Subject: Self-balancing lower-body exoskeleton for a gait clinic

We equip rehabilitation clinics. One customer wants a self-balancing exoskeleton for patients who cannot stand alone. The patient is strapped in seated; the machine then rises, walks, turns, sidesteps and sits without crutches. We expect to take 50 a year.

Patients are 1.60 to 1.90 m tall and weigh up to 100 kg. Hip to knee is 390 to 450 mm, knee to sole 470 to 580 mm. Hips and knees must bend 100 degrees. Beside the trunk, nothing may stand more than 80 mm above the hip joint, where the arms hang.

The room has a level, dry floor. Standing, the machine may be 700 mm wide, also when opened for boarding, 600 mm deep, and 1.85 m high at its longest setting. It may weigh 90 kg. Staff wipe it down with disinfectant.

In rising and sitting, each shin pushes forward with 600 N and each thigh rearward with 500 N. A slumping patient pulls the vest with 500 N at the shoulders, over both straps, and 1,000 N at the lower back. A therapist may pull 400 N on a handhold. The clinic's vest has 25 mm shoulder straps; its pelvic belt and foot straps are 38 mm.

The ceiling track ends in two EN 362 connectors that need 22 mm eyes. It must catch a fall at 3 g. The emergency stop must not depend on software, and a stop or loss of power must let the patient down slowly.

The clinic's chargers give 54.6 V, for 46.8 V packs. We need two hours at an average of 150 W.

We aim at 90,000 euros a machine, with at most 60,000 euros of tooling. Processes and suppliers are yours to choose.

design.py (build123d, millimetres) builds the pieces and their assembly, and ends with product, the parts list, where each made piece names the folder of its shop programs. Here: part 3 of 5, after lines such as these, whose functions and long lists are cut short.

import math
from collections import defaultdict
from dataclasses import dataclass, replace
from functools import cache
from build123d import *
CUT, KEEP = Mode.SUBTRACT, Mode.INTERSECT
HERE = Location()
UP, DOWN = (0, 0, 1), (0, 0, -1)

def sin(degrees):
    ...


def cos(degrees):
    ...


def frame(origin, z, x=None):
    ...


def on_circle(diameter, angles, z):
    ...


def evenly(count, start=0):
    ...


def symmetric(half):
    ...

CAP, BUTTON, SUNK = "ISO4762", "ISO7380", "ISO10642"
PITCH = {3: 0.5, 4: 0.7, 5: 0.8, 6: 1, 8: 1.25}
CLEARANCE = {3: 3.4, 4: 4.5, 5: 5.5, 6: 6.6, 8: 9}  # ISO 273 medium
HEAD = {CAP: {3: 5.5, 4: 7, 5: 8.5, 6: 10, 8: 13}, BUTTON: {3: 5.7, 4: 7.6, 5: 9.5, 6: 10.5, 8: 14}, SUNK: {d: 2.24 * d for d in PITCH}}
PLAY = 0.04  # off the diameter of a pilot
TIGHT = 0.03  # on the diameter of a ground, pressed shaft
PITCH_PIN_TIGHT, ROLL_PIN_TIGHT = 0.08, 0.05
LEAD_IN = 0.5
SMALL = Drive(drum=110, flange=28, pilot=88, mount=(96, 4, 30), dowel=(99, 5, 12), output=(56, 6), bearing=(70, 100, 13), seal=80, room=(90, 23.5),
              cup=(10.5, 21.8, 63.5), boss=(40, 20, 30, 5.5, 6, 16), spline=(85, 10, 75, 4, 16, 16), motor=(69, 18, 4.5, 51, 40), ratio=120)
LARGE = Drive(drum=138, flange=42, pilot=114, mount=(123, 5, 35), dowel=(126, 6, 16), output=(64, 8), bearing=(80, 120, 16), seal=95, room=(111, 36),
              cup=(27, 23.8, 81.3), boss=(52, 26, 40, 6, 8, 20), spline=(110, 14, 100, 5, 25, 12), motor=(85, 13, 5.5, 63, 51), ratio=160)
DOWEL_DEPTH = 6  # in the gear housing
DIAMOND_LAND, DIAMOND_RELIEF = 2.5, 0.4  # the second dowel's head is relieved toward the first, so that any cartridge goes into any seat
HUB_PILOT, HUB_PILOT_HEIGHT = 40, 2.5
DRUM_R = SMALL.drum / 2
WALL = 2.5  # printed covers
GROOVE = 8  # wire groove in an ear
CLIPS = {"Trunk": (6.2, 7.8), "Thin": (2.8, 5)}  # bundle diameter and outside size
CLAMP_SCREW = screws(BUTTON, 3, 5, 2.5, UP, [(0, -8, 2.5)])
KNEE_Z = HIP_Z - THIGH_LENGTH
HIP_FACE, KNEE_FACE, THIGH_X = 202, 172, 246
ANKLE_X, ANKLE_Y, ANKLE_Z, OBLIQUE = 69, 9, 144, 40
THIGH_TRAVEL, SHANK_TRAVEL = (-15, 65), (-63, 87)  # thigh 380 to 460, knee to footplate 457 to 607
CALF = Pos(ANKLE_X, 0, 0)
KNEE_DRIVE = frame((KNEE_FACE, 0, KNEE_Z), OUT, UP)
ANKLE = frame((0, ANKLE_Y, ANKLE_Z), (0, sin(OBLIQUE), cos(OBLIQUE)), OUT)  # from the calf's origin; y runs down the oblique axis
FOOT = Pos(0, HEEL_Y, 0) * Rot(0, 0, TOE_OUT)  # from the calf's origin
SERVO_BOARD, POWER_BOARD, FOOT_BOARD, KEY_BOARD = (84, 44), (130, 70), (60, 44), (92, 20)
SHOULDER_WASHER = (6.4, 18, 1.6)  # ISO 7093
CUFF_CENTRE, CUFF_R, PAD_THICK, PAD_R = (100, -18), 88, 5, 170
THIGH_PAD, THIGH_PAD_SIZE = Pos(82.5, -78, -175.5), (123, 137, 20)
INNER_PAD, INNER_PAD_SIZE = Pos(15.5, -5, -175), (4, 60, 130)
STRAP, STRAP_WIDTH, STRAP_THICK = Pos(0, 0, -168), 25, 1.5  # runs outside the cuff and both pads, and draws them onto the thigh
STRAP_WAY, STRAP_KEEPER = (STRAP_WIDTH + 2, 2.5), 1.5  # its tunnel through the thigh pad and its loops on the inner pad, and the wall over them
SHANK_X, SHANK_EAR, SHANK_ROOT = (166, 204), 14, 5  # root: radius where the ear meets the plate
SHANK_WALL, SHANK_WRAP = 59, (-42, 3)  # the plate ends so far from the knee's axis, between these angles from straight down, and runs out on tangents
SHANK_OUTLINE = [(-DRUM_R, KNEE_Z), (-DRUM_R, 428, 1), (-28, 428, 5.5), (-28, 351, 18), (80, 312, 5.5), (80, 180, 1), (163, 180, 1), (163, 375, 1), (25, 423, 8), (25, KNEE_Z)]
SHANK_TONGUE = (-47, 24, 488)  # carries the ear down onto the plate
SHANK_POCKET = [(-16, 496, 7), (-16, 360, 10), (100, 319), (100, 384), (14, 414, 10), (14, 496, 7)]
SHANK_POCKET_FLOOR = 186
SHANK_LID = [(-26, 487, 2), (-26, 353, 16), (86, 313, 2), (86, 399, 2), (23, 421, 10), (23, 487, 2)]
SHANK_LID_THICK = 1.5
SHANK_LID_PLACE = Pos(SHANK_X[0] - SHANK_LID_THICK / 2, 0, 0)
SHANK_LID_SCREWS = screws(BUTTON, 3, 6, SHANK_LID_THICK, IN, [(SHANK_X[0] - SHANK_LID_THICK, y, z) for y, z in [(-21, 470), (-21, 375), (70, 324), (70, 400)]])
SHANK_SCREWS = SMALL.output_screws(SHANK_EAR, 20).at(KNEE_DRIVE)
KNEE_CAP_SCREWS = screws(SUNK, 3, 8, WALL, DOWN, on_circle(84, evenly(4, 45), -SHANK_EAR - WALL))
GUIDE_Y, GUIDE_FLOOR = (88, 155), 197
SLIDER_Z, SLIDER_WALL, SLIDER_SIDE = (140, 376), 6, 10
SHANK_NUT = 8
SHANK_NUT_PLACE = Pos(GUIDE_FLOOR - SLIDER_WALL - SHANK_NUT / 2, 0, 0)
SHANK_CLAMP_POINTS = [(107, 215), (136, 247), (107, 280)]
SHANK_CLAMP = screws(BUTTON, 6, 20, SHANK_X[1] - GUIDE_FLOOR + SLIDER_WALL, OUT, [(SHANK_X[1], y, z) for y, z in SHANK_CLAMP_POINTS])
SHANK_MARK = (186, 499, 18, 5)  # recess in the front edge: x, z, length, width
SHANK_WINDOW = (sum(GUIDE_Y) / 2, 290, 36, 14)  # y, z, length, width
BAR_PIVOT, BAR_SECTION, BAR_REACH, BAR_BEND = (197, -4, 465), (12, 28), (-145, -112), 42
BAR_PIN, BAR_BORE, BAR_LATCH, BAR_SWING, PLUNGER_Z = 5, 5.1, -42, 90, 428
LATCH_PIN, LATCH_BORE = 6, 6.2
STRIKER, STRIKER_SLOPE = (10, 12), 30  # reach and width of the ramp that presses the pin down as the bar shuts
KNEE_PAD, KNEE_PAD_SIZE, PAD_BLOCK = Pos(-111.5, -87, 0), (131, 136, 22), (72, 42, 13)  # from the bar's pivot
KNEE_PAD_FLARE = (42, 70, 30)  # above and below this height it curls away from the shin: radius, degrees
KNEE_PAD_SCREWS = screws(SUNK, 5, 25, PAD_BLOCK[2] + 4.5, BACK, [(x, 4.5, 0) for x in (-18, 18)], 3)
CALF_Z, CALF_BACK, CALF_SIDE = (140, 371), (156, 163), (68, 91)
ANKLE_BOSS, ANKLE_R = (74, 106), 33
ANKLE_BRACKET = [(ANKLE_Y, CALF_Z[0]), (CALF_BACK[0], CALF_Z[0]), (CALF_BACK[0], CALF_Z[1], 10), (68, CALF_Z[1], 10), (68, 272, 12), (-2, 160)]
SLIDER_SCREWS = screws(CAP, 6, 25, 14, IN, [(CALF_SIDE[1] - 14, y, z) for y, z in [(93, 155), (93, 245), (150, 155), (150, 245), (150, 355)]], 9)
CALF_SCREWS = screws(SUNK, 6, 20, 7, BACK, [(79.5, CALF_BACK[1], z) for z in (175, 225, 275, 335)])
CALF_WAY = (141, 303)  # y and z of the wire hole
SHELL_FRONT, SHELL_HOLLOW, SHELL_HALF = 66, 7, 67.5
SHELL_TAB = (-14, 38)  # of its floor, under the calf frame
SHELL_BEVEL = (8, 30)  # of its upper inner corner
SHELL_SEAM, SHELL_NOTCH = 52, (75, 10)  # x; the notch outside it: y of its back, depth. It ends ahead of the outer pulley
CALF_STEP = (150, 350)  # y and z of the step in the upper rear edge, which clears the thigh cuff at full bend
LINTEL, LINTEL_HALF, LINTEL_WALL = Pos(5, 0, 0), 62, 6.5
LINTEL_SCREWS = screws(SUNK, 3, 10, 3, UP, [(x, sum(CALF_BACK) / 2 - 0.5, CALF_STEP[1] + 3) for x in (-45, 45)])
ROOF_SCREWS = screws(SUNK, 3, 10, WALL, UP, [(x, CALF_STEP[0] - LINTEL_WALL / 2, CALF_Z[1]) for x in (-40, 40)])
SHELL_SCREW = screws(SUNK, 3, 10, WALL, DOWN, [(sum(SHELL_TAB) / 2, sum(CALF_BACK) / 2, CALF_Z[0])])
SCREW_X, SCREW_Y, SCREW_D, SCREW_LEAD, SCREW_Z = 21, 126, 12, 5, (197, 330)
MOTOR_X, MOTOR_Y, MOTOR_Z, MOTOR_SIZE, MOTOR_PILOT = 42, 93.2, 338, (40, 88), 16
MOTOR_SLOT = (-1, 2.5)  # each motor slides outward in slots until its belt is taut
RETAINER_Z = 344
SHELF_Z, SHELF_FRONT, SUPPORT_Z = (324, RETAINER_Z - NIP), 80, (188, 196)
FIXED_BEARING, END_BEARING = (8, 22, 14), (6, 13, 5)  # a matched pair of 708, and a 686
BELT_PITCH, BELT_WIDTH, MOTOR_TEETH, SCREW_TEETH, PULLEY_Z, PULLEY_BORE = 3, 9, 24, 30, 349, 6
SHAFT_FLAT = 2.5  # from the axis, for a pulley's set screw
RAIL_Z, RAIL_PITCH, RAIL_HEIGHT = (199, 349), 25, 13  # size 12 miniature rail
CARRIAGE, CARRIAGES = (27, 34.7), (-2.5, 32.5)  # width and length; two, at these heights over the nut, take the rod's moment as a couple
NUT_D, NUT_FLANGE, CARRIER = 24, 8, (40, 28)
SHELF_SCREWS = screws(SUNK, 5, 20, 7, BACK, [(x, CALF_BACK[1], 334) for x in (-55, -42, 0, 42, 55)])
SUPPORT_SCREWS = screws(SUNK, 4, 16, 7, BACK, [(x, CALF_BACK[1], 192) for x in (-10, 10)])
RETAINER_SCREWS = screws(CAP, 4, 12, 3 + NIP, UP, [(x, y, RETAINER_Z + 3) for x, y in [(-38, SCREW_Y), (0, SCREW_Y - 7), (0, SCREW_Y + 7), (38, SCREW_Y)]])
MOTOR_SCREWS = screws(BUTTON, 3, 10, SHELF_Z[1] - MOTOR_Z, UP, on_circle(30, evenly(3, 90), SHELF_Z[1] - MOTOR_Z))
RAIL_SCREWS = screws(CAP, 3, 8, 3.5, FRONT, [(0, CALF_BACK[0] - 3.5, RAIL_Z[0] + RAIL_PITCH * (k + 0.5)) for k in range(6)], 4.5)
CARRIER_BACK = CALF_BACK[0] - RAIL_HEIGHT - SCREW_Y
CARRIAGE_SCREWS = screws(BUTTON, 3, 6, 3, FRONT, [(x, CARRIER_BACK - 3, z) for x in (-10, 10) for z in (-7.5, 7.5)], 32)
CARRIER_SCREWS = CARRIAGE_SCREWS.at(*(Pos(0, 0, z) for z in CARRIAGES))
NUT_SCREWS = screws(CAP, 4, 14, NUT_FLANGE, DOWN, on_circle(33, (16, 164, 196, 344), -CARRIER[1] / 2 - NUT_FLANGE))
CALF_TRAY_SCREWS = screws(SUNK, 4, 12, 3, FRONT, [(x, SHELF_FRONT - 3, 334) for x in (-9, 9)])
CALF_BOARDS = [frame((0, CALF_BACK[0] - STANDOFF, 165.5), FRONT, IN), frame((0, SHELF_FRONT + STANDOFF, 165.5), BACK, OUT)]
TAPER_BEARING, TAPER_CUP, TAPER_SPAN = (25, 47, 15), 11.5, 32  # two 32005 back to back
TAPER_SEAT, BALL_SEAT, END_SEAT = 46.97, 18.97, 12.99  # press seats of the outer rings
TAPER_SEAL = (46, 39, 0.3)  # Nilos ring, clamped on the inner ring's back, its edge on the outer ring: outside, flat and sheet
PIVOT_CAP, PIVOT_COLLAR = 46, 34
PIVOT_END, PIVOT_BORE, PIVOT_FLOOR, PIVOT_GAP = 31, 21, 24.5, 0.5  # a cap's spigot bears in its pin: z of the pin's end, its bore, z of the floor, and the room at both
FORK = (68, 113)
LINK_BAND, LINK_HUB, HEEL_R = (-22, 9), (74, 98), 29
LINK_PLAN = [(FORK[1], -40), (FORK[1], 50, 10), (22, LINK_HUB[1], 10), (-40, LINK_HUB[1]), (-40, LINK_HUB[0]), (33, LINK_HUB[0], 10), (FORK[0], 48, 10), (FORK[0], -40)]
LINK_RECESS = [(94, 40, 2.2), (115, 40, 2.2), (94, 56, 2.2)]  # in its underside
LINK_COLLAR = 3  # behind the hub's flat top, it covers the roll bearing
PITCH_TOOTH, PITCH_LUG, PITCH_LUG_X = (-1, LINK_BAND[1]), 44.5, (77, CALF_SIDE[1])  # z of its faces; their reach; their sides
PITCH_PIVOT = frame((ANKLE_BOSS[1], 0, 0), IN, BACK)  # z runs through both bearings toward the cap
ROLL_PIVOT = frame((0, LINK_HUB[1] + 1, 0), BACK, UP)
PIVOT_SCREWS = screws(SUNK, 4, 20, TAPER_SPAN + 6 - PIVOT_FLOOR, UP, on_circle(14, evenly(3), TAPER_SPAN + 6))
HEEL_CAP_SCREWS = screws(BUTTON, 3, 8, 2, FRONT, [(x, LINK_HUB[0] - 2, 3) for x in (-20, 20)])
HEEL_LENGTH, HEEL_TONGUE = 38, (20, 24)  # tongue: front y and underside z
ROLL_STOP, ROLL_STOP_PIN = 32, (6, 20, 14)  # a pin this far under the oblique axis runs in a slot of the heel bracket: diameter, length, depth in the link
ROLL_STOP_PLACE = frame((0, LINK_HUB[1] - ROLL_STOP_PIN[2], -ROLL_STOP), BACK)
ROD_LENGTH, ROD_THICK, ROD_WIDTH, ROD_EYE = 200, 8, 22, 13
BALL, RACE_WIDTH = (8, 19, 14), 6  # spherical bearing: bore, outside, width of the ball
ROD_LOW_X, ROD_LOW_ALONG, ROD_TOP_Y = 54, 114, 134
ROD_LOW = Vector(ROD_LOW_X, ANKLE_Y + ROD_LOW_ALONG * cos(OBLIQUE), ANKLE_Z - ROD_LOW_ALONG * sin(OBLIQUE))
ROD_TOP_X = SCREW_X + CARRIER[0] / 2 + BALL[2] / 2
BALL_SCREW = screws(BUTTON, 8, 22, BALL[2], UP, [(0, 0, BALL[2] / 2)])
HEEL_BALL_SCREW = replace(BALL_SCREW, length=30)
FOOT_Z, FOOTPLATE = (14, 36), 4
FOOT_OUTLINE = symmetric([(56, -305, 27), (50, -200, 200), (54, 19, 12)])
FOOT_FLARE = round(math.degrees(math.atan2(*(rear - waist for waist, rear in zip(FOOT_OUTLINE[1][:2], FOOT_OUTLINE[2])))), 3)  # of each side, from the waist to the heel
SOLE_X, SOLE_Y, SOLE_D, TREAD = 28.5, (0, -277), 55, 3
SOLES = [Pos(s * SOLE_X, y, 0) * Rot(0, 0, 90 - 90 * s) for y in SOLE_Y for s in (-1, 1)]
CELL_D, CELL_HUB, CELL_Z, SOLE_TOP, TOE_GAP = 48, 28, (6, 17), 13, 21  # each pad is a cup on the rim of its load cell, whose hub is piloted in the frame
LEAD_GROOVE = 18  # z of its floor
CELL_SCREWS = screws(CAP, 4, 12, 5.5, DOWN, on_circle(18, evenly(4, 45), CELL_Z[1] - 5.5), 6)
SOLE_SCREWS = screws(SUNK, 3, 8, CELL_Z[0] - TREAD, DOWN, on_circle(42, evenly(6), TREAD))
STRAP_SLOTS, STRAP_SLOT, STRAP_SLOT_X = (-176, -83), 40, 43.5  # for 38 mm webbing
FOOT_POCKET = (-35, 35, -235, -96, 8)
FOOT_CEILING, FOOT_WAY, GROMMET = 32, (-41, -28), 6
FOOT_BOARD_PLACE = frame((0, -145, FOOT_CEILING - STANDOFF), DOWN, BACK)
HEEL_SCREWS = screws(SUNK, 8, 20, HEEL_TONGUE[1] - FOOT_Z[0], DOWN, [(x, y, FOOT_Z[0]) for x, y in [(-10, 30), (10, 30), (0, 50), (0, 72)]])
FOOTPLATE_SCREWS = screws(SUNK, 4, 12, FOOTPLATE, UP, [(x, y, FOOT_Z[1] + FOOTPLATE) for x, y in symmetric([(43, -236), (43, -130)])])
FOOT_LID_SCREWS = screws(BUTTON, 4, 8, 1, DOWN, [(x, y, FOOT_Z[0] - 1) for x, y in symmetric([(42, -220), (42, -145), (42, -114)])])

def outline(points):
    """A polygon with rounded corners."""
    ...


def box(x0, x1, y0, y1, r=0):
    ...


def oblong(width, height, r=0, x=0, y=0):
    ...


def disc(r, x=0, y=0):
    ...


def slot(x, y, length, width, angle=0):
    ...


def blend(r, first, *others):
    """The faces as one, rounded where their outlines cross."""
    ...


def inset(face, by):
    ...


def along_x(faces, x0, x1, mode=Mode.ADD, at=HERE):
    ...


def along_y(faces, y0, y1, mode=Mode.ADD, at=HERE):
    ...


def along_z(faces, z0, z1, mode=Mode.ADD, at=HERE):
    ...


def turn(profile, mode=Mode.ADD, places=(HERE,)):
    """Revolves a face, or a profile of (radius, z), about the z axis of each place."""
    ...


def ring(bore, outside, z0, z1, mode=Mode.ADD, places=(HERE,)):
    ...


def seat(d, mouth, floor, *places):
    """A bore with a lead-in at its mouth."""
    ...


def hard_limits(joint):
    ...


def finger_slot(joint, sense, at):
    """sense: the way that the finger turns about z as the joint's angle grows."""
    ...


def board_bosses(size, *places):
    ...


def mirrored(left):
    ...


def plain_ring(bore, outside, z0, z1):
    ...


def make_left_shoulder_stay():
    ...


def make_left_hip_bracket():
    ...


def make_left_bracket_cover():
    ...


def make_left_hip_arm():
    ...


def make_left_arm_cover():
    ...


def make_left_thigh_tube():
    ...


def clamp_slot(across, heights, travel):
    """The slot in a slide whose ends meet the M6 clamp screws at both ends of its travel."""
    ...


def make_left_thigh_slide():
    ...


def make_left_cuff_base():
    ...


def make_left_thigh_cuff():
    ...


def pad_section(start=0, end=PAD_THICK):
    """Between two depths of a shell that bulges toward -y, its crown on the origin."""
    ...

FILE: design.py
def make_thigh_strap():
    x, y = CUFF_CENTRE
    pad, inner = THIGH_PAD.position + (0, PAD_THICK + PAD_R), INNER_PAD.position.X - INNER_PAD_SIZE[0] / 2 - STRAP_THICK
    r, bow = CUFF_R + PAD_THICK + STRAP_THICK, PAD_R + PAD_THICK - STRAP_KEEPER - STRAP_WAY[1] + STRAP_THICK
    rear = [(x + r * cos(a), y + r * sin(a)) for a in (30, 90, 132)]
    front = [(pad.X + bow * sin(a), pad.Y - bow * cos(a)) for a in (-22, 0, 22)]
    with BuildSketch() as loop:
        with BuildLine():
            ThreePointArc(*rear)
            Polyline(rear[2], (inner, 27), (inner, -37), front[0])
            ThreePointArc(*front)
            ThreePointArc(front[2], (172, -40), (rear[0][0], -5))
            Line((rear[0][0], -5), rear[0])
        make_face()
    with BuildPart() as strap:
        along_z(loop.face() - inset(loop.face(), STRAP_THICK), -STRAP_WIDTH / 2, STRAP_WIDTH / 2)
    return strap.part


# ================================================================ Shank
def knee_room():
    """What the shank's plate leaves free round the drum."""
    ends = [Vector(SHANK_WALL * sin(angle), KNEE_Z - SHANK_WALL * cos(angle)) for angle in SHANK_WRAP]
    front, rear = (end + way * DRUM_R * Vector(cos(angle), sin(angle)) for end, angle, way in zip(ends, SHANK_WRAP, (-1, 1)))
    top = KNEE_Z + SMALL.drum
    with BuildPart() as room:
        with BuildSketch(Plane.YZ.offset(KNEE_FACE)):
            with BuildLine():
                RadiusArc(*ends, -SHANK_WALL)
                Polyline(ends[1], rear, (SMALL.drum, top), (-SMALL.drum, top), front, ends[0])
            make_face()
        extrude(amount=SHANK_X[1] - KNEE_FACE)
        fillet(room.faces().sort_by(Axis.X)[0].edges(), SHANK_ROOT)
    return room.part

@cache
def make_left_shank():
    inner, outer = SHANK_X
    x, y, z = BAR_PIVOT
    with BuildPart() as shank:
        along_x(blend(6.5, disc(DRUM_R, 0, KNEE_Z), outline(SHANK_OUTLINE)), inner, outer)
        add(knee_room(), mode=CUT)
        along_x(blend(6.5, disc(DRUM_R - 3, 0, KNEE_Z), box(*SHANK_TONGUE, KNEE_Z, 8)), KNEE_FACE - SHANK_EAR, inner)
        along_z(outline([(outer - 5, 163), (outer, 163), (outer, 158)]), 100, 400, CUT)  # bevel down the rear edge
        seat(HUB_PILOT, 0, -SHANK_EAR, KNEE_DRIVE)
        finger_slot("knee", -1, KNEE_DRIVE)
        along_x(box(*GUIDE_Y, 100, 450), inner, GUIDE_FLOOR, CUT)
        chamfer([edge for edge in shank.edges().filter_by(Axis.X).group_by(Axis.Z)[0] if round(edge.center().Y) in GUIDE_Y], LEAD_IN)
        along_x(slot(*SHANK_WINDOW, 90), GUIDE_FLOOR, outer, CUT)
        along_y(slot(*SHANK_MARK, 90), -DRUM_R, 1.5 - DRUM_R, CUT)
        along_x(outline(SHANK_POCKET), KNEE_FACE - SHANK_EAR, SHANK_POCKET_FLOOR, CUT)
        along_x(box(-GROOVE / 2, GROOVE / 2, 480, KNEE_Z), KNEE_FACE - SHANK_EAR, KNEE_FACE - SHANK_EAR + GROOVE, CUT)
        along_x(slot(0, 490, 20, GROOVE, 90), inner, inner + GROOVE / 2, CUT)  # leads the trunk under the lid
        half = BAR_SECTION[1] / 2 + 0.2
        along_x(box(-70, y + BAR_SECTION[0] / 2, z - half, z + half), x - BAR_SECTION[0] / 2 - 0.1, outer, CUT)  # slot for the knee bar; its end stops the bar
        along_x([disc(3.2, y + BAR_SECTION[0] / 2, z + s * (half - 3.2)) for s in (-1, 1)], x - BAR_SECTION[0] / 2 - 0.1, outer, CUT)
        along_x(box(-70, y + BAR_LATCH + STRIKER[1] / 2 + 7, z - half, z + half, 3.2), x - BAR_SECTION[0] / 2 - STRIKER[0] - 1, outer, CUT)
        ring(0, BAR_PIN, z - 21, KNEE_Z - 40, CUT, [Pos(x, y)])  # H7 for the hinge pin
        ring(0, 10, PLUNGER_Z, z, CUT, [Pos(x, y + BAR_LATCH)])  # M10 x 1 for the plunger
        SHANK_SCREWS.clear()
        SHANK_CLAMP.clear()
        SHANK_LID_SCREWS.tap()
        KNEE_CAP_SCREWS.at(KNEE_DRIVE).tap()
    return shank.part


def make_shank_lid():
    with BuildPart() as lid:
        along_x(outline(SHANK_LID), -SHANK_LID_THICK / 2, SHANK_LID_THICK / 2)
        SHANK_LID_SCREWS.at(SHANK_LID_PLACE.inverse()).clear()
    return lid.part


def make_knee_cap():
    face, rim = -SHANK_EAR, SHANK_X[0] - KNEE_FACE - 0.3
    with BuildPart() as cap:
        turn(outline([(0, face - WALL), (DRUM_R, face - WALL, 4), (DRUM_R, rim), (DRUM_R - WALL, rim), (DRUM_R - WALL, face), (0, face)]))
        along_z(box(-60, -20, -60, 60), face, 0, CUT)  # over the shank's tongue
        KNEE_CAP_SCREWS.clear()
    return cap.part


@cache
def make_left_shank_slider():
    inner, floor = ANKLE_X + CALF_SIDE[1], GUIDE_FLOOR - SLIDER_WALL
    front, rear = GUIDE_Y[0] + 0.05, GUIDE_Y[1] - 0.05
    with BuildPart() as slider:
        along_x(box(front, rear, *SLIDER_Z, 1), inner, GUIDE_FLOOR)
        along_x([box(GUIDE_Y[0] + SLIDER_SIDE, GUIDE_Y[1] - SLIDER_SIDE, SLIDER_Z[0] + 3, 400, 6.5), box(80, 110, 258, 400)], inner, floor, CUT)
        for y in {y for y, _ in SHANK_CLAMP_POINTS}:
            along_x(clamp_slot(y, [z for across, z in SHANK_CLAMP_POINTS if across == y], SHANK_TRAVEL), floor, GUIDE_FLOOR, CUT)
        along_x([slot(SHANK_WINDOW[0], SHANK_WINDOW[1] + z, 10, 1.2) for z in range(-60, 81, 10)], GUIDE_FLOOR - 0.3, GUIDE_FLOOR, CUT)  # ticks behind the window
        SLIDER_SCREWS.at(CALF).tap()
    return slider.part


def make_shank_nut_plate():
    with BuildPart() as plate:
        along_x(box(GUIDE_Y[0] + SLIDER_SIDE + 0.5, GUIDE_Y[1] - SLIDER_SIDE - 0.5, 208, 308, 7), -SHANK_NUT / 2, SHANK_NUT / 2)
        SHANK_CLAMP.at(SHANK_NUT_PLACE.inverse()).tap()
    return plate.part


def make_knee_bar():
    half, height = BAR_SECTION[0] / 2, BAR_SECTION[1]
    x, y = BAR_REACH
    reach, width = STRIKER
    with BuildPart() as bar:
        along_z([disc(half), outline([(half, 0), (half, y, BAR_BEND), (x, y), (x, y + 2 * half), (-half, y + 2 * half, BAR_BEND - 2 * half), (-half, 0)])], -height / 2, height / 2)
        fillet(bar.edges().filter_by(Axis.Y).group_by(Axis.X)[0], 8)
        along_z(blend(3.2, box(-half, half, BAR_LATCH - 20, BAR_LATCH + 20), oblong(reach + half, width, 2, -(reach + half) / 2, BAR_LATCH)), -height / 2, height / 2)
        ramp = [(-half, -height / 2), (-half - 20 * cos(STRIKER_SLOPE), 20 * sin(STRIKER_SLOPE) - height / 2), (-half - 20, -height / 2)]
        along_y(outline(ramp), BAR_LATCH - width, BAR_LATCH + width, CUT)
        ring(0, BAR_BORE, -height, height, CUT)
        ring(0, LATCH_BORE, -height, height, CUT, [Pos(0, BAR_LATCH)])
        KNEE_PAD_SCREWS.at(KNEE_PAD).tap()
    return bar.part


def make_pad_block():
    with BuildPart() as block:
        along_y(oblong(*PAD_BLOCK[:2], 11), -PAD_BLOCK[2], 0)
        fillet(block.faces().sort_by(Axis.Y)[0].edges(), 3)
        KNEE_PAD_SCREWS.clear()
    return block.part


def make_knee_pad():
    straight, radius, angle = KNEE_PAD_FLARE
    with BuildPart() as pad:
        with BuildLine(Plane.YZ) as crown:
            CenterArc((-radius, -straight), radius, -angle, angle)
            Line((0, -straight), (0, straight))
            CenterArc((-radius, straight), radius, 0, angle)
        start = Pos(0, -radius, -straight) * Rot(-angle, 0, 0) * Pos(0, radius, 0)
        sweep(start * (pad_section() & box(-70, 70, -1, 30)), crown.wire())
        along_y(oblong(*KNEE_PAD_SIZE), -30, 30, KEEP)
        rim = [face for face in pad.faces() if abs(face.normal_at().Y) < 0.01]
        fillet([edge for face in rim for edge in face.edges().filter_by(Axis.Y, reverse=True)], 1.5)
        along_y(oblong(*PAD_BLOCK[:2], 11), 0, PAD_THICK - 0.5)
        along_y(slot(KNEE_PAD_SIZE[0] / 2 - 7, 0, 100, 6, 90), 0, 30, CUT)  # for the calf strap
        KNEE_PAD_SCREWS.clear()
    return pad.part


def make_plunger_body():
    with BuildPart() as body:
        turn([(LATCH_PIN / 2 + 0.05, -22), (5, -22), (5, 0), (7.5, 0), (7.5, 24), (11, 26), (11, 29), (LATCH_PIN / 2 + 0.05, 29)])
    return body.part


def make_plunger_pin():
    with BuildPart() as pin:
        turn([(0, -28), (LATCH_PIN / 2, -28, 1), (LATCH_PIN / 2, 29), (7.5, 29), (7.5, 35, 2.5), (0, 35)])
    return pin.part


# ================================================================ Calf
def taper_seats(at):
    """A bearing seat, and the bore through its shoulder."""
    seat(TAPER_SEAT, 0, TAPER_BEARING[2], at)
    ring(0, TAPER_BEARING[1] - 6, 0, TAPER_SPAN, CUT, [at])


@cache
def make_left_ankle_bracket():
    boss, (under, over) = disc(ANKLE_R - 1, ANKLE_Y, ANKLE_Z), PITCH_TOOTH
    faces = box(0, PITCH_LUG, over, over + 19), outline([(0, under), (PITCH_LUG, under), (PITCH_LUG - 1.5, under - 10, 3), (0, under - 22)])
    lugs = [Pos(ANKLE_Y, ANKLE_Z) * Rot(0, 0, -OBLIQUE - limit) * face for limit, face in zip(hard_limits("ankle pitch"), faces)]
    with BuildPart() as bracket:
        along_x(blend(5.5, boss, outline(ANKLE_BRACKET)), *CALF_SIDE)
        along_x(blend(5.5, boss, outline(ANKLE_BRACKET), *lugs), *PITCH_LUG_X)
        along_x(boss, *ANKLE_BOSS)
        along_x(disc(ANKLE_R + 3, ANKLE_Y, ANKLE_Z), CALF_SIDE[0], ANKLE_BOSS[0], CUT)  # room for the fork
        along_x(outline([(102, 165, 8), (132, 165, 8), (128, 355, 8), (80, 355, 8), (80, 262, 8), (102, 255, 8)]), CALF_SIDE[0] + 6, CALF_SIDE[1], CUT)
        taper_seats(ANKLE * PITCH_PIVOT)
        seat(TAPER_SEAT, TAPER_SPAN, TAPER_SPAN - TAPER_BEARING[2], ANKLE * PITCH_PIVOT)
        along_x(slot(*CALF_WAY, 34, 16, 90), *CALF_SIDE, CUT)
        SLIDER_SCREWS.clear()
        CALF_SCREWS.tap()
    return bracket.part


def either_side(x, y=0, z=0):
    return Pos(x, y, z), Pos(-x, y, z)


@cache
def make_left_calf_frame():
    with BuildPart() as plate:
        along_y(outline([(WALL - SHELL_HALF, CALF_Z[0], 2), (CALF_SIDE[1], CALF_Z[0], 2), (CALF_SIDE[1], CALF_STEP[1], 2), (WALL - SHELL_HALF, CALF_STEP[1], 14)]), *CALF_BACK)
        along_y(box(SHELL_TAB[0] - 1, SHELL_TAB[1] + 1, 0, CALF_Z[0] + WALL + 0.1), *CALF_BACK, CUT)
        board_bosses(SERVO_BOARD, CALF_BOARDS[0])
        for pattern in (CALF_SCREWS, SHELF_SCREWS, SUPPORT_SCREWS):
            pattern.clear()
        RAIL_SCREWS.at(*either_side(SCREW_X)).tap()
        LINTEL_SCREWS.at(LINTEL).tap()
        SHELL_SCREW.tap()
    return plate.part


def make_calf_lintel():
    y, z = CALF_STEP
    front, foot, top = y - LINTEL_WALL, z + LINTEL_SCREWS.grip, CALF_Z[1] - WALL
    with BuildPart() as lintel:
        along_x(outline([(front, z), (CALF_BACK[1], z), (CALF_BACK[1], foot), (y, foot), (y, top), (front, top)]), -LINTEL_HALF, LINTEL_HALF)
        LINTEL_SCREWS.clear()
        ROOF_SCREWS.tap()
    return lintel.part


def make_motor_shelf():
    low, high = SHELF_Z
    travel, tail = MOTOR_SLOT[1] - MOTOR_SLOT[0], SCREW_Y + CARRIER_BACK - CARRIAGE_SCREWS.grip - 0.5
    holes = [(0, 0, MOTOR_PILOT + 0.1), *((s.position.X, s.position.Y, CLEARANCE[MOTOR_SCREWS.d]) for s in MOTOR_SCREWS.seats)]
    half = CARRIAGE[0] / 2 + 1
    with BuildPart() as shelf:
        along_z(box(-62, 62, SHELF_FRONT, CALF_BACK[0], 2), low, high)
        for s in (-1, 1):
            along_z(box(s * (MOTOR_X + MOTOR_SLOT[0] - 20.5), s * 90, 50, MOTOR_Y + 20.5, 20.5), low, MOTOR_Z, CUT)
            along_z([slot(s * (MOTOR_X + sum(MOTOR_SLOT) / 2) + x, MOTOR_Y + y, d + travel, d) for x, y, d in holes], MOTOR_Z, high, CUT)
            along_z([box(-half, half, tail, 170), disc(4.2, 4.2 - half, tail), disc(4.2, half - 4.2, tail)], low, high, CUT, Pos(s * SCREW_X, 0))  # way of the upper carriage
        seat(FIXED_BEARING[1], high, SCREW_Z[1], *either_side(SCREW_X, SCREW_Y))
        ring(0, 18, low, high, CUT, either_side(SCREW_X, SCREW_Y))
        for pattern in (SHELF_SCREWS, RETAINER_SCREWS, CALF_TRAY_SCREWS):
            pattern.tap()
    return shelf.part


def make_bearing_retainer():
    with BuildPart() as plate:
        along_z(box(-44, 44, SCREW_Y - 14, SCREW_Y + 11.8, 5), RETAINER_Z, RETAINER_SCREWS.seats[0].position.Z)
        ring(0, 18, SHELF_Z[1], PULLEY_Z, CUT, either_side(SCREW_X, SCREW_Y))
        RETAINER_SCREWS.clear()
    return plate.part


def make_screw_support():
    low, high = SUPPORT_Z
    with BuildPart() as support:
        along_z(outline(symmetric([(32, SCREW_Y - 11, 10), (32, CALF_BACK[0])])), low, high)
        seat(END_SEAT, high, high - END_BEARING[2], *either_side(SCREW_X, SCREW_Y))
        ring(0, 11, low, high, CUT, either_side(SCREW_X, SCREW_Y))
        SUPPORT_SCREWS.tap()
    return support.part


def ball_places(centre):
    """Both balls of one height, z pointing away from the middle."""
    return [frame((s * centre.X, centre.Y, centre.Z), (s, 0, 0), UP) for s in (1, -1)]


def make_nut_carrier():
    width, height = CARRIER
    with BuildPart() as carrier:
        along_z(outline(symmetric([(width / 2, -16, 15), (width / 2, CARRIER_BACK, 1)])), -height / 2, height / 2)
        along_z(box(-CARRIAGE[0] / 2, CARRIAGE[0] / 2, CARRIER_BACK - CARRIAGE_SCREWS.grip, CARRIER_BACK), 0, CARRIAGES[1] + 12)
        seat(NUT_D, -height / 2, height / 2)
        CARRIER_SCREWS.clear()
        NUT_SCREWS.tap()
        BALL_SCREW.at(*ball_places(Vector(ROD_TOP_X - SCREW_X, ROD_TOP_Y - SCREW_Y, 0))).tap(width / 2)
    return carrier.part


def make_calf_tray():
    with BuildPart() as tray:
        along_y(outline(symmetric([(48, 143, 3), (48, 189, 3), (17, 215, 12), (17, SHELF_Z[1] - 1, 3)])), SHELF_FRONT - CALF_TRAY_SCREWS.grip, SHELF_FRONT)
        board_bosses(SERVO_BOARD, CALF_BOARDS[1])
        CALF_TRAY_SCREWS.clear()
    return tray.part


def calf_shell_body(wall):
    radius = (SHELL_HALF**2 + SHELL_HOLLOW**2) / (2 * SHELL_HOLLOW)
    side, top = wall - SHELL_HALF, CALF_Z[1] - wall
    with BuildPart() as body:
        along_z(box(side, SHELL_HALF, 60, CALF_BACK[1]) - disc(radius + wall, 0, SHELL_FRONT + SHELL_HOLLOW - radius), CALF_Z[0] + wall, top)
        fillet(body.edges().filter_by(Axis.Z).sort_by_distance((side, 60, 250))[0], 10 - wall)
        fillet([edge for edge in body.faces().sort_by(Axis.Z)[-1].edges() if edge.center().X < 60 and edge.center().Y < 160], 7 - wall)
        along_y(outline([(side, CALF_Z[1] - SHELL_BEVEL[1]), (side + SHELL_BEVEL[0], CALF_Z[1]), (side, CALF_Z[1])]), 50, 170, CUT)
        along_y(box(SHELL_SEAM - wall, 80, top - SHELL_NOTCH[1], 380), 50, SHELL_NOTCH[0] + wall, CUT)
    return body.part


@cache
def make_left_calf_shell():
    low = CALF_Z[0]
    with BuildPart() as shell:
        add(calf_shell_body(0))
        add(calf_shell_body(WALL), mode=CUT)
        along_z([box(WALL - SHELL_HALF, SHELL_TAB[0], 77, 170, 5), box(SHELL_TAB[1], 80, 77, 170, 5)], low, low + WALL, CUT)  # ways for the rods and the foot's cable
        along_y(box(-42, 42, low, low + 15), 72.5, 76.7)
        along_y(box(-39, 39, low - 10, low + 12, 8), 60, 74.5, CUT)  # recess over the heel
        along_z(box(SHELL_SEAM, SHELL_SEAM + 1.2, 60, 69.7), low, CALF_Z[1], CUT)
        along_x(box(CALF_STEP[0] + 2, 170, CALF_STEP[1] + LINTEL_SCREWS.grip, 380), -70, 70, CUT)
        ROOF_SCREWS.at(LINTEL).clear()
        SHELL_SCREW.clear()
    return shell.part


def make_ankle_motor():
    diameter, length = MOTOR_SIZE
    with BuildPart() as motor:
        turn([(0, -length), (diameter / 2, -length, 1), (diameter / 2, 0, 0.5), ((MOTOR_PILOT - PLAY) / 2, 0), ((MOTOR_PILOT - PLAY) / 2, 2), (PULLEY_BORE / 2 + 0.03, 2), (PULLEY_BORE / 2 + 0.03, -30), (0, -30)])
        MOTOR_SCREWS.tap()
    return motor.part


def shaft_flat(z):
    along_z(box(-5, 5, -5, -SHAFT_FLAT), z, z + 20, CUT)


def make_ankle_motor_shaft():
    with BuildPart() as shaft:
        ring(0, PULLEY_BORE, -30, PULLEY_Z - MOTOR_Z + 17)
        shaft_flat(PULLEY_Z - MOTOR_Z)
    return shaft.part


def pulley_radius(teeth):
    return teeth * BELT_PITCH / math.tau - 0.38


def pulley(teeth, flange):
    """Its one flange starts at that height: under the belt on the screw, over it on the motor."""
    r = pulley_radius(teeth)
    with BuildPart() as wheel:
        turn([(PULLEY_BORE / 2, 0), (8, 0), (8, 6), (r, 6), (r, 16), (PULLEY_BORE / 2, 16)])
        along_z([disc(0.95, x, y) for x, y, _ in on_circle(2 * r - 0.6, evenly(teeth), 0)], 6, 16, CUT)
        ring(PULLEY_BORE, 2 * r + 4, flange, flange + 1)
        along_y(disc(1.5, 0, 2.5), -9, 0, CUT)  # M3 set screw
    return wheel.part


def make_belt():
    """From the motor's pulley along x to the screw's; drawn without its teeth."""
    span = math.hypot(MOTOR_X - SCREW_X, MOTOR_Y - SCREW_Y)

    def loop(more):
        a, b = pulley_radius(MOTOR_TEETH) + more, pulley_radius(SCREW_TEETH) + more
        c = (a - b) / span
        s = math.sqrt(1 - c * c)
        return [disc(a), disc(b, span), outline([(a * c, a * s), (a * c, -a * s), (span + b * c, -b * s), (span + b * c, b * s)])]
    with BuildPart() as belt:
        along_z(loop(1.2), 6.5, 6.5 + BELT_WIDTH)
        along_z(loop(0), 0, 20, CUT)
    return belt.part


def make_ball_screw():
    low, high = SCREW_Z
    end, journal = (END_BEARING[0] + 0.006) / 2, FIXED_BEARING[0] / 2
    with BuildPart() as screw:
        turn([(0, low - 7), (end, low - 7, 0.5), (end, low), (SCREW_D / 2, low), (SCREW_D / 2, high), (journal, high), (journal, PULLEY_Z), (PULLEY_BORE / 2, PULLEY_Z), (PULLEY_BORE / 2, PULLEY_Z + 17, 0.5), (0, PULLEY_Z + 17)])
        shaft_flat(PULLEY_Z)
    return screw.part


def make_ball_nut():
    half = CARRIER[1] / 2
    with BuildPart() as nut:
        along_z(disc(20.5) & oblong(50, 26), -half - NUT_FLANGE, -half)
        ring(0, NUT_D - 0.02, -half, half)
        ring(0, SCREW_D + 0.1, -30, 30, CUT)
        NUT_SCREWS.clear()
    return nut.part


def make_rail():
    with BuildPart() as rail:
        along_z(box(-6, 6, CALF_BACK[0] - 8, CALF_BACK[0]) - [disc(1.2, x, CALF_BACK[0] - 5.5) for x in (-6, 6)], *RAIL_Z)
        RAIL_SCREWS.clear()
    return rail.part


def make_rail_carriage():
    base = CARRIER_BACK + RAIL_HEIGHT
    with BuildPart() as carriage:
        along_z(box(-CARRIAGE[0] / 2, CARRIAGE[0] / 2, CARRIER_BACK, base - 3) - (box(-6.05, 6.05, base - 8.05, base) - [disc(1.15, x, base - 5.5) for x in (-6, 6)]), -CARRIAGE[1] / 2, CARRIAGE[1] / 2)
        CARRIAGE_SCREWS.tap(3.5)
    return carriage.part


def make_push_rod():
    half, bay = ROD_WIDTH / 2, 13
    with BuildPart() as rod:
        shaft = outline([(0, -7), (24, -7, 20), (46, -half, 20), (ROD_LENGTH, -half), (ROD_LENGTH, half), (46, half, 20), (24, 7, 20), (0, 7)])
        along_z(blend(6.5, disc(ROD_EYE), shaft, disc(ROD_EYE, ROD_LENGTH)), -ROD_THICK / 2, ROD_THICK / 2)
        lattice = [outline([(x - 10, -7.5 * s, 2.2), (x + 10, -7.5 * s, 2.2), (x, 8.5 * s, 2.2)]) for x, s in [(52 + bay * k, (-1) ** k) for k in range(10)]]
        along_z(lattice, -ROD_THICK, ROD_THICK, CUT)
        seat(BALL_SEAT, ROD_THICK / 2, -RACE_WIDTH / 2, HERE, Pos(ROD_LENGTH, 0))
        ring(0, BALL[1] - 2, -ROD_THICK, 0, CUT, [HERE, Pos(ROD_LENGTH, 0)])
    return rod.part


def make_ball_race():
    with BuildPart() as race:
        ring(0, BALL[1], -RACE_WIDTH / 2, RACE_WIDTH / 2)
        Sphere(8.04, mode=CUT)
    return race.part


def make_ball():
    with BuildPart() as ball:
        Sphere(8)
        Cylinder(5.2, BALL[2])
        Hole(BALL[0] / 2 + 0.02)
    return ball.part


# ================================================================ Ankle and foot
@cache
def make_left_ankle_link():
    low, high = LINK_BAND
    with BuildPart() as link:
        along_x(blend(10, disc(ANKLE_R), box(0, 110, low, high)), *FORK)
        along_y(blend(6.5, disc(HEEL_R), box(0, FORK[1], low, high), disc(7.5, 0, -ROLL_STOP)) - box(-40, 40, 20, 40), 45, 110)
        along_y(disc(HEEL_R), LINK_HUB[1] - LINK_COLLAR, LINK_HUB[1])
        along_z(outline(LINK_PLAN), -40, 40, KEEP)
        along_z(box(ANKLE_BOSS[0] - 0.5, ANKLE_BOSS[1] + 0.5, -50, ANKLE_R + 5.5, 6.5), -40, 40, CUT)
        along_z(box(PITCH_LUG_X[0] - 1, PITCH_LUG_X[1] + 1, 0, PITCH_LUG + 2, 4.2), -40, PITCH_TOOTH[0], CUT)  # way of the lower lug
        along_z(outline(LINK_RECESS), low - 1, low + 1.5, CUT)
        seat(PIVOT_CAP, ANKLE_BOSS[1] - FORK[1], ANKLE_BOSS[1] - FORK[0], PITCH_PIVOT)
        front = LINK_HUB[0] - LINK_HUB[1] - 1
        ring(0, 32.5, front, front + 3, CUT, [ROLL_PIVOT])
        seat(TAPER_BEARING[0], front + 3, 0, ROLL_PIVOT)
        ring(0, ROLL_STOP_PIN[0], 0, ROLL_STOP_PIN[1], CUT, [ROLL_STOP_PLACE])  # H7
        HEEL_CAP_SCREWS.tap()
    return link.part


def pivot_pin(head):
    with BuildPart() as pin:
        turn([*head, (TAPER_BEARING[0] / 2, PIVOT_END, LEAD_IN), (0, PIVOT_END)])
        seat(PIVOT_BORE, PIVOT_END, PIVOT_FLOOR)  # H7
        PIVOT_SCREWS.tap()
    return pin.part


def make_pitch_pin():
    z, r = ANKLE_BOSS[1] - FORK[1], (PIVOT_CAP + PITCH_PIN_TIGHT) / 2
    return pivot_pin([(0, z), (r, z), (r, -1, LEAD_IN), (PIVOT_COLLAR / 2, -1), (PIVOT_COLLAR / 2, -TAPER_SEAL[2]), (TAPER_BEARING[0] / 2, -TAPER_SEAL[2])])


def make_roll_pin():
    z, r = LINK_HUB[0] - LINK_HUB[1] - 1, TAPER_BEARING[0] / 2
    return pivot_pin([(0, z), (16, z, 0.3), (16, z + 3), (r + ROLL_PIN_TIGHT / 2, z + 3), (r + ROLL_PIN_TIGHT / 2, -2), (r, -1)])


def make_pivot_cap():
    z, r, face = TAPER_SPAN, (PIVOT_CAP - PLAY) / 2, TAPER_SPAN + TAPER_SEAL[2]
    spigot, step = (PIVOT_BORE - PLAY) / 2, (TAPER_BEARING[0] - PLAY) / 2  # the step centres the Nilos ring
    nose, shoulder = PIVOT_FLOOR + PIVOT_GAP, PIVOT_END + PIVOT_GAP
    with BuildPart() as cap:
        turn([(0, nose), (spigot, nose, LEAD_IN), (spigot, shoulder), (step, shoulder, 0.3), (step, face),
              (PIVOT_COLLAR / 2, face), (PIVOT_COLLAR / 2, z + 1), (r, z + 1, LEAD_IN), (r, z + 6, 0.3), (0, z + 6)])
        PIVOT_SCREWS.clear()
    return cap.part


def taper_ring(outer):
    """The inner ring's back lies on z = 0."""
    bore, outside, width = TAPER_BEARING
    with BuildPart() as race:
        if outer:
            turn([(outside / 2, width - TAPER_CUP), (outside / 2, width, 0.6), (19.05, width), (22.05, width - TAPER_CUP)])
        else:
            turn([(bore / 2, 0, 0.6), (17.5, 0), (17.5, 2.5), (22, width - TAPER_CUP), (19.3, width - 1.15), (15, width - 1.15), (15, width), (bore / 2, width)])
    return race.part


def make_taper_seal():
    bore, edge, flat, sheet = TAPER_BEARING[0] / 2 + 0.02, TAPER_SEAL[0] / 2, TAPER_SEAL[1] / 2, TAPER_SEAL[2]
    cup = TAPER_BEARING[2] - TAPER_CUP
    with BuildPart() as seal:
        turn([(bore, -sheet), (flat, -sheet), (edge, cup - 1.5), (edge, cup), (edge - sheet, cup), (edge - sheet, cup - 1.3), (flat - 0.1, 0), (bore, 0)])
    return seal.part


def make_heel_cap():
    with BuildPart() as cap:
        along_y(outline(symmetric([(21, -17, 8), (30, 0, 12), (22, 19.5, 6)])), LINK_HUB[0] - HEEL_CAP_SCREWS.grip, LINK_HUB[0])
        HEEL_CAP_SCREWS.clear()
    return cap.part


def make_heel_bracket():
    front = LINK_HUB[1] + 1
    toe, sole = HEEL_TONGUE
    reach = ROD_LOW_X - BALL[2] / 2
    on_face = lambda along, z: (ANKLE_Y + (along - (ANKLE_Z - z) * sin(OBLIQUE)) / cos(OBLIQUE), z)
    d, length, depth = ROLL_STOP_PIN
    swing = hard_limits("ankle roll")[1] - math.degrees((CLEARANCE[d] - d) / 2 / ROLL_STOP)
    with BuildSketch() as stop_way:
        SlotArc(Edge.make_circle(ROLL_STOP, start_angle=270 - swing, end_angle=270 + swing), CLEARANCE[d])
    with BuildPart() as bracket:
        along_y([disc(HEEL_R), box(-HEEL_R, HEEL_R, -100, 0)], 60, front + HEEL_LENGTH, at=ANKLE)
        along_x(outline([(toe, sole), on_face(front + HEEL_LENGTH, sole), on_face(front + HEEL_LENGTH, 120), on_face(front, 120), (*on_face(front, FOOT_Z[1]), 6.5), (toe, FOOT_Z[1])]), -40, 40, KEEP)
        arms = outline(symmetric([(HEEL_R, -20), (HEEL_R, -8, 6.5), (reach, -6.5), (reach, 6.5), (20, 9)]))
        along_y(blend(6.5, arms, disc(HEEL_R) & box(-40, 40, 0, 40)), ROD_LOW_ALONG - 6.5, ROD_LOW_ALONG + 6.5, at=ANKLE)
        taper_seats(ANKLE * ROLL_PIVOT)
        seat(TAPER_SEAT, HEEL_LENGTH, TAPER_SPAN - TAPER_BEARING[2], ANKLE * ROLL_PIVOT)
        along_y(stop_way.face(), front, LINK_HUB[1] + length - depth + 0.5, CUT, ANKLE)
        HEEL_BALL_SCREW.at(*ball_places(ROD_LOW)).tap()
        HEEL_SCREWS.tap()
    return bracket.part


def heel_pocket():
    return FOOT.inverse() * box(-HEEL_R - 0.2, HEEL_R + 0.2, HEEL_TONGUE[0] - 5, 120, 5)


@cache
def make_left_foot_frame():
    low, high = FOOT_Z
    x, y = FOOT_WAY
    with BuildPart() as foot:
        along_z(outline(FOOT_OUTLINE), low, high)
        along_z(heel_pocket(), HEEL_TONGUE[1], high, CUT)
        along_z([box(*FOOT_POCKET), slot(x, y - 3, GROMMET + 8, GROMMET + 2, 90)], low, FOOT_CEILING, CUT)
        board_bosses(FOOT_BOARD, FOOT_BOARD_PLACE)
        along_z([box(s * 8, s * 80, -330, SOLE_Y[1] + 30, 14) - disc(CELL_HUB / 2 + 2, s * SOLE_X, SOLE_Y[1]) for s in (-1, 1)], low, TOE_GAP, CUT)
        seat(CELL_HUB, low, CELL_Z[1], *SOLES)
        ways = [box(s * SOLE_X - 2.5, s * SOLE_X + 2.5, *ends, 2.2) for s in (-1, 1) for ends in ((-110, 0), (SOLE_Y[1], -220))]
        along_z([*ways, outline([(x - 2.2, y), (x + 2.2, y), (x + 8.2, -112, 2.1), (x + 3.8, -112, 2.1)])], low, LEAD_GROOVE, CUT)  # leads of the load cells, and from the calf
        for strap in STRAP_SLOTS:
            for s in (-1, 1):
                along_x(slot(0, 25, STRAP_SLOT, 4.5), -2.5, 16, CUT, Pos(s * STRAP_SLOT_X, strap) * Rot(0, 0, 90 - s * (90 + FOOT_FLARE)))
        along_z([slot(s * STRAP_SLOT_X, y, STRAP_SLOT, 4.5, 90) for y in STRAP_SLOTS for s in (-1, 1)], 22, high, CUT)
        ring(0, GROMMET, low, high, CUT, [Pos(x, y)])
        HEEL_SCREWS.at(FOOT.inverse()).clear()
        CELL_SCREWS.at(*SOLES).tap()
        FOOTPLATE_SCREWS.tap()
        FOOT_LID_SCREWS.tap()
    return foot.part


@cache
def make_left_footplate():
    notches = [oblong(30, STRAP_SLOT + 4, 4, s * 56, y) for y in STRAP_SLOTS for s in (-1, 1)]
    with BuildPart() as plate:
        along_z(outline(FOOT_OUTLINE) - [FOOT.inverse() * box(-80, 80, 43, 120), oblong(36, 20, 6, FOOT_WAY[0] - 10, FOOT_WAY[1] + 2), *notches], FOOT_Z[1], FOOT_Z[1] + FOOTPLATE)
        FOOTPLATE_SCREWS.clear()
    return plate.part


def make_foot_lid():
    with BuildPart() as lid:
        along_z(box(-48, 48, -244, -30, 6), FOOT_Z[0] - FOOT_LID_SCREWS.grip, FOOT_Z[0])
        FOOT_LID_SCREWS.clear()
    return lid.part


def make_sole_pad():
    bore = (CELL_D + PLAY) / 2
    with BuildPart() as pad:
        turn([(0, TREAD), (SOLE_D / 2, TREAD), (SOLE_D / 2, SOLE_TOP, 1), (bore, SOLE_TOP, LEAD_IN), (bore, CELL_Z[0]), (0, CELL_Z[0])])
        SOLE_SCREWS.clear()
    return pad.part


def make_tread():
    return plain_ring(0, SOLE_D, 0, TREAD)

def make_load_cell():
    """Under overload its hub comes down on the pad."""
    low, high = CELL_Z
    hub, rim = (CELL_HUB - PLAY) / 2, CELL_D / 2
    with BuildPart() as cell:
        turn([(0, low + 0.2), (rim - 6, low + 0.2), (rim - 6, low), (rim, low, LEAD_IN), (rim, SOLE_TOP), (hub, SOLE_TOP), (hub, high, LEAD_IN), (0, high)])
        SOLE_SCREWS.tap(SOLE_TOP - low)
        CELL_SCREWS.clear()
    return cell.part


def make_grommet():
    bore, r = CLIPS["Thin"][0] / 2, GROMMET / 2
    with BuildPart() as grommet:
        turn([(bore, -6), (r - 0.3, -6), (r + 0.6, -4), (r, -4), (r, 0), (r + 1.5, 0), (r + 1.5, 2), (2.5, 5), (bore, 5)])
    return grommet.part


# ================================================================ Right-hand pieces
def make_right_shoulder_stay():
    return mirrored(make_left_shoulder_stay())


def make_right_hip_bracket():
    return mirrored(make_left_hip_bracket())


def make_right_bracket_cover():
    return mirrored(make_left_bracket_cover())


def make_right_hip_arm():
    return mirrored(make_left_hip_arm())


def make_right_arm_cover():
    return mirrored(make_left_arm_cover())


def make_right_thigh_tube():
    return mirrored(make_left_thigh_tube())


def make_right_thigh_slide():
    return mirrored(make_left_thigh_slide())


def make_right_cuff_base():
    return mirrored(make_left_cuff_base())


def make_right_thigh_cuff():
    return mirrored(make_left_thigh_cuff())


def make_right_shank():
    return mirrored(make_left_shank())


def make_right_shank_slider():
    return mirrored(make_left_shank_slider())


def make_right_ankle_bracket():
    return mirrored(make_left_ankle_bracket())


def make_right_calf_frame():
    return mirrored(make_left_calf_frame())


def make_right_calf_shell():
    return mirrored(make_left_calf_shell())


def make_right_ankle_link():
    return mirrored(make_left_ankle_link())


def make_right_foot_frame():
    return mirrored(make_left_foot_frame())


def make_right_footplate():
    return mirrored(make_left_footplate())


# ================================================================ Standard parts
def cable_clip(size):
    """Self-adhesive, its base on z = 0; the bundle runs along x. Drawn without its opening."""
    bundle, outside = size
    with BuildPart() as clip:
        along_x(outline(symmetric([(outside / 2, 0), (outside / 2, outside, outside / 2 - 0.5)])) - disc(bundle / 2, 0, outside / 2), -4, 4)
    return clip.part


def make_trunk_clamp():
    """A P-clip; its two legs are drawn as one."""
    with BuildPart() as clamp:
        add(cable_clip(CLIPS["Trunk"]))
        along_z(box(-4, 4, CLAMP_SCREW.seats[0].position.Y - 4, -CLIPS["Trunk"][1] / 2), 0, CLAMP_SCREW.grip)
        CLAMP_SCREW.clear()
    return clamp.part


def dowel_pin(d, length):
    with BuildPart() as pin:
        turn([(0, 0), (d / 2, 0, LEAD_IN), (d / 2, length, LEAD_IN), (0, length)])
    return pin.part


def diamond_pin(d, length):
    """A round, pressed shank, and a head that bears on two lands at +x and -x."""
    shank, r, half = (d + TIGHT) / 2, (d - PLAY) / 2, DIAMOND_LAND / 2
    x, peak = math.sqrt(r * r - half * half), r - DIAMOND_RELIEF
    with BuildPart() as pin:
        turn([(0, 0), (shank, 0, LEAD_IN), (shank, DOWEL_DEPTH), (r, DOWEL_DEPTH), (r, length, LEAD_IN), (0, length)])
        along_z([outline([(0, s * peak), *symmetric([(2 * x, s * (2 * half - peak)), (2 * x, s * d)])]) for s in (-1, 1)], DOWEL_DEPTH, length, CUT)
    return pin.part


def screw(kind, d, length):
    r, head = d / 2, HEAD[kind][d] / 2
    height = {CAP: d, BUTTON: 0.55 * d, SUNK: 0}[kind]
    crown = {CAP: [(r, 0), (head, 0), (head, height, 0.1 * d)], SUNK: [(r, r - head), (head, 0)],
             BUTTON: [(r, 0), (head, 0), (head, 0.15 * height), (0.8 * head, 0.65 * height), (0.45 * head, height)]}[kind]
    with BuildPart() as bolt:
        turn([(0, -length), (r, -length, 0.1 * d), *crown, (0, height)])
        with BuildSketch(Plane.XY.offset(height)):
            RegularPolygon((0.4 if kind == CAP else 0.31) * d, 6, major_radius=False)
        extrude(amount=-0.42 * d, mode=CUT)
    return bolt.part


# ================================================================ Pieces and what they are made of
AL7075, AL6061, AL5052 = "aluminium 7075-T6", "aluminium 6061-T6", "aluminium 5052-H32"
STEEL, STAINLESS, NYLON = "alloy steel 42CrMo4", "stainless steel 304", "PA12"
GRAPHITE, MID_GREY, PALE_GREY, TITANIUM, BRIGHT = "#585856 paint", "#7d7d7a paint", "#a9a8a2 paint", "#857b6d paint", "aluminium"
SIZES = {"Small": SMALL, "Large": LARGE}
HANDED = {
    "hip bracket": (AL7075, GRAPHITE), "bracket cover": (NYLON, MID_GREY), "hip arm": (AL7075, MID_GREY), "arm cover": (NYLON, MID_GREY),
    "thigh tube": (AL6061, GRAPHITE), "thigh slide": (AL6061, "#585856 hard anodised"), "cuff base": (AL6061, MID_GREY), "thigh cuff": (NYLON, GRAPHITE),
    "shank": (AL7075, "#69696a paint"), "shank slider": (AL7075, "#7d7d7a hard anodised"), "ankle bracket": (AL7075, BRIGHT), "calf frame": (AL7075, MID_GREY), "calf shell": (NYLON, "#6b6a64 paint"),
    "ankle link": (STEEL, TITANIUM), "foot frame": (AL7075, MID_GREY), "footplate": (AL5052, PALE_GREY), "shoulder stay": (AL6061, "#3c3b39 paint"),
}
MADE = {
    **{f"{size} {name}": stuff for size in SIZES for name, stuff in {
        "gear housing": (AL7075, GRAPHITE), "output hub": (STEEL, "steel"), "ring nut": (STEEL, "steel"), "hub nut": (STEEL, "steel"), "clamp ring": (STEEL, "steel"),
        "wire tube": ("stainless steel 420", "stainless steel"), "motor housing": (AL7075, BRIGHT), "end shield": (AL7075, BRIGHT), "rotor shaft": (STEEL, "steel")}.items()},
    **{f"{side} {name}": stuff for name, stuff in HANDED.items() for side in ("Left", "Right")},
    "Pelvis beam": (AL7075, MID_GREY), "Belt lug": (STAINLESS, "stainless steel"), "Back frame": (AL7075, "#3c3b39 paint"), "Backrest": ("HDPE", "#585856 plastic"),
    "Anchor frame": (AL6061, GRAPHITE), "Anchor bar": (AL6061, BRIGHT), "Back housing": (NYLON, "#4c5054 paint"), "Back cover": (NYLON, "#bfc1c3 paint"),
    "Battery hatch": (NYLON, PALE_GREY), "Battery cradle": (NYLON, "black plastic"), "Handle": (AL6061, BRIGHT), "Handle post": (AL6061, BRIGHT),
    "Key": ("acetal (POM)", "white plastic"), "Key carrier": (AL6061, BRIGHT), "Drum cap": (NYLON, PALE_GREY), "Knee cap": (NYLON, MID_GREY), "Trunk guide": (NYLON, "white plastic"),
    "Tether lug": (STAINLESS, "stainless steel"), "Stop finger": (STEEL, "blackened steel"), "Calf lintel": (AL6061, MID_GREY),
    "Hip head": (AL7075, GRAPHITE), "Knee head": (AL7075, GRAPHITE), "Board tray": (AL6061, BRIGHT),
    "Thigh nut plate": (STAINLESS, "stainless steel"), "Thigh washer plate": (STAINLESS, "stainless steel"), "Shank nut plate": (STAINLESS, "stainless steel"),
    "Cuff arm": (AL6061, "#3c3b39 paint"), "Thigh pad": (NYLON, GRAPHITE), "Inner pad": (NYLON, GRAPHITE), "Shank lid": (AL5052, MID_GREY),
    "Knee bar": (AL7075, "#dedbd0 paint"), "Pad block": (NYLON, "#3c3b39 paint"), "Knee pad": (NYLON, PALE_GREY),
    "Motor shelf": (AL7075, BRIGHT), "Bearing retainer": (STAINLESS, "stainless steel"), "Screw support": (AL7075, BRIGHT), "Nut carrier": (STEEL, "steel"), "Calf tray": (AL6061, BRIGHT),
    "Push rod": (AL7075, TITANIUM), "Pitch pin": (STEEL, TITANIUM), "Roll pin": (STEEL, "steel"), "Pivot cap": (STEEL, TITANIUM), "Heel cap": (AL5052, "#dedbd0 paint"),
    "Heel bracket": (AL7075, BRIGHT), "Foot lid": (AL5052, MID_GREY), "Sole pad": (STEEL, GRAPHITE), "Tread": ("rubber NBR", "black rubber"),
    **{f"{name} liner": ("foam", "#3c3b39 rubber") for name in ("Knee", "Cuff", "Thigh", "Inner")},
    **{f"{name} board": ("FR4", "green") for name in ("Servo", "Power", "Foot", "Key")},
}


def bought(name, material, finish, grams, *threads):
    return {"bought": name, "material": material, "finish": finish, "grams": grams, **({"threads": [t for some in threads for t in some]} if threads else {})}


def tapped(pattern, depth):
    return [{"male": False, "d": pattern.d, "pitch": PITCH[pattern.d], "from": (s * Pos(0, 0, -pattern.grip)).position, "to": (s * Pos(0, 0, -pattern.grip - depth)).position} for s in pattern.seats]


def thread(male, d, pitch, z0, z1):
    return [{"male": male, "d": d, "pitch": pitch, "from": (0, 0, z0), "to": (0, 0, z1)}]


ENCODER = "dual absolute magnetic encoder kit, 17 bit, SSI, bore 11"
ANKLE_MOTOR = "brushless servo motor 40 mm, 48 V, 0.3 N m, 0.9 N m peak, 5000 rpm, with batteryless multi-turn absolute encoder, SSI"
BALL_SCREW_UNIT, RAIL_UNIT = "ball screw and nut 12 x 5, thread 133 long, 6 kN", "profile rail and carriage miniature 12, 150 long, two carriages, 2.84 kN each"
BOUGHT = {
    "Encoder reader": bought(ENCODER, "potted board", "black plastic", 5), "Motor code ring": bought(ENCODER, "steel", "black", 9), "Output code ring": bought(ENCODER, "steel", "black", 2),
    **{f"{name} {race} ring": {"bought": f"BEARING {number}"} for name, number in (("Rotor bearing", 6803), ("End bearing", 686)) for race in ("inner", "outer")},
    **{f"Fixed bearing {race} ring": bought("angular contact bearing pair 708 DB, 8 x 22 x 14", "bearing steel", "ground steel", grams) for race, grams in (("inner", 7), ("outer", 17))},
    **{f"Taper bearing {race} ring": bought("single-row tapered roller bearing 32005 X, 25 x 47 x 15", "bearing steel 100Cr6", "ground steel", grams) for race, grams in (("inner", 74), ("outer", 36))},
    **{name: bought("spherical plain bearing 8 x 19 x 14, wide ball, 22 degrees", "bearing steel", "steel", grams) for name, grams in (("Rod ball", 10), ("Rod ball race", 4))},
    "Ankle motor": bought(ANKLE_MOTOR, "steel", "black", 540, tapped(MOTOR_SCREWS, 5)), "Ankle motor shaft": bought(ANKLE_MOTOR, "steel", "steel", 12),
    **{f"{name} pulley": bought(f"timing pulley HTD 3M, {teeth} teeth, 9 mm belt, one flange, bore 6", "aluminium", "aluminium", teeth - 9, [{"male": False, "d": 3, "pitch": 0.5, "from": (0, -3, 2.5), "to": (0, -8, 2.5)}])
       for name, teeth in (("Motor", MOTOR_TEETH), ("Screw", SCREW_TEETH))},
    "Set screw": {"bought": "ISO4026 M3x5"},
    "Belt": bought("timing belt round-tooth 3 mm, 9 wide, endless, 159 long, 53 teeth", "rubber", "black rubber", 4),
    "Ball screw": bought(BALL_SCREW_UNIT, "bearing steel", "bright steel", 125, thread(True, 8, 0.75, RETAINER_Z, PULLEY_Z)), "Ball nut": bought(BALL_SCREW_UNIT, "bearing steel", "grey steel", 120),
    "Lock nut": bought("precision lock nut M8 x 0.75", "steel", "blackened steel", 2.4, thread(False, 8, 0.75, RETAINER_Z, PULLEY_Z)),
    "Rail": bought(RAIL_UNIT, "bearing steel", "ground steel", 97), "Rail carriage": bought(RAIL_UNIT, "bearing steel", "steel", 34, tapped(CARRIAGE_SCREWS, 3.5)),
    "Taper seal": bought("Nilos sealing ring 32005 XAV", "steel", "zinc steel", 3.5),
    "Shim ring": bought("shim rings DIN 988 25 x 35, 0.7 thick in all", "steel", "steel", 2.6),
    "Shim pack": bought("shim rings DIN 988 25 x 35, 2 thick in all", "steel", "steel", 7.4),
    "Load cell": bought("low-profile shear-web load cell 48 mm, 5 kN, moment-compensated to 60 N m, 2 kN side load, 350 ohm bridge", "stainless steel", "stainless steel", 85, tapped(SOLE_SCREWS, SOLE_TOP - CELL_Z[0])),
    "Plunger body": bought("index plunger M10x1, hardened pin 6, travel 6, red knob", "steel", "black", 40, thread(True, 10, 1, 0, -22)),
    "Plunger pin": bought("index plunger M10x1, hardened pin 6, travel 6, red knob", "steel", "red plastic", 10),
    "Hinge pin": {"bought": "ISO2338 5x50"}, "Insert": {"bought": "INSERT M4x6"},
    "Shoulder washer": bought("large washer ISO 7093, {} x {} x {}".format(*SHOULDER_WASHER), "stainless steel", "stainless steel", 2.8),
    "Backrest insert": {"bought": "INSERT M6x10"}, "Backrest sleeve": bought("split compression limiter 5.3 x 7.1 x 6", "steel", "zinc steel", 0.8),
    "Roll stop pin": {"bought": "ISO2338 {}x{}".format(*ROLL_STOP_PIN)}, **{f"{size} dowel": {"bought": "ISO2338 {1}x{2}".format(*s.dowel)} for size, s in SIZES.items()},
    **{f"{size} diamond pin": bought("diamond locating pin {1} x {2}, hardened".format(*SIZES[size].dowel), "steel", "ground steel", grams) for size, grams in (("Small", 1.7), ("Large", 3.4))},
    "Vent plug": bought("spin-weld vent plug 7 mm", "HDPE", "grey plastic", 0.1),
    "Thigh strap": bought("hook-and-loop webbing strap 25 mm", "fabric", "black fabric", 20),
    "Battery": bought("lithium-ion battery pack 46.8 V 6.4 Ah, 40 A, with protection, thermistor, XT90 socket and CAN status socket", "PC-ABS", "black plastic", 1900),
    "Computer": bought("fanless real-time computer 12 V 18 W with inertial unit, three CAN FD ports and two switched outputs", "aluminium", "black", 420),
    "Stop button": bought("emergency stop button 16 mm, 40 mm head, twist release, 2 NC, solder lugs", "pa6", "red plastic", 16, thread(True, 16, 1, -9.5, -0.5)),
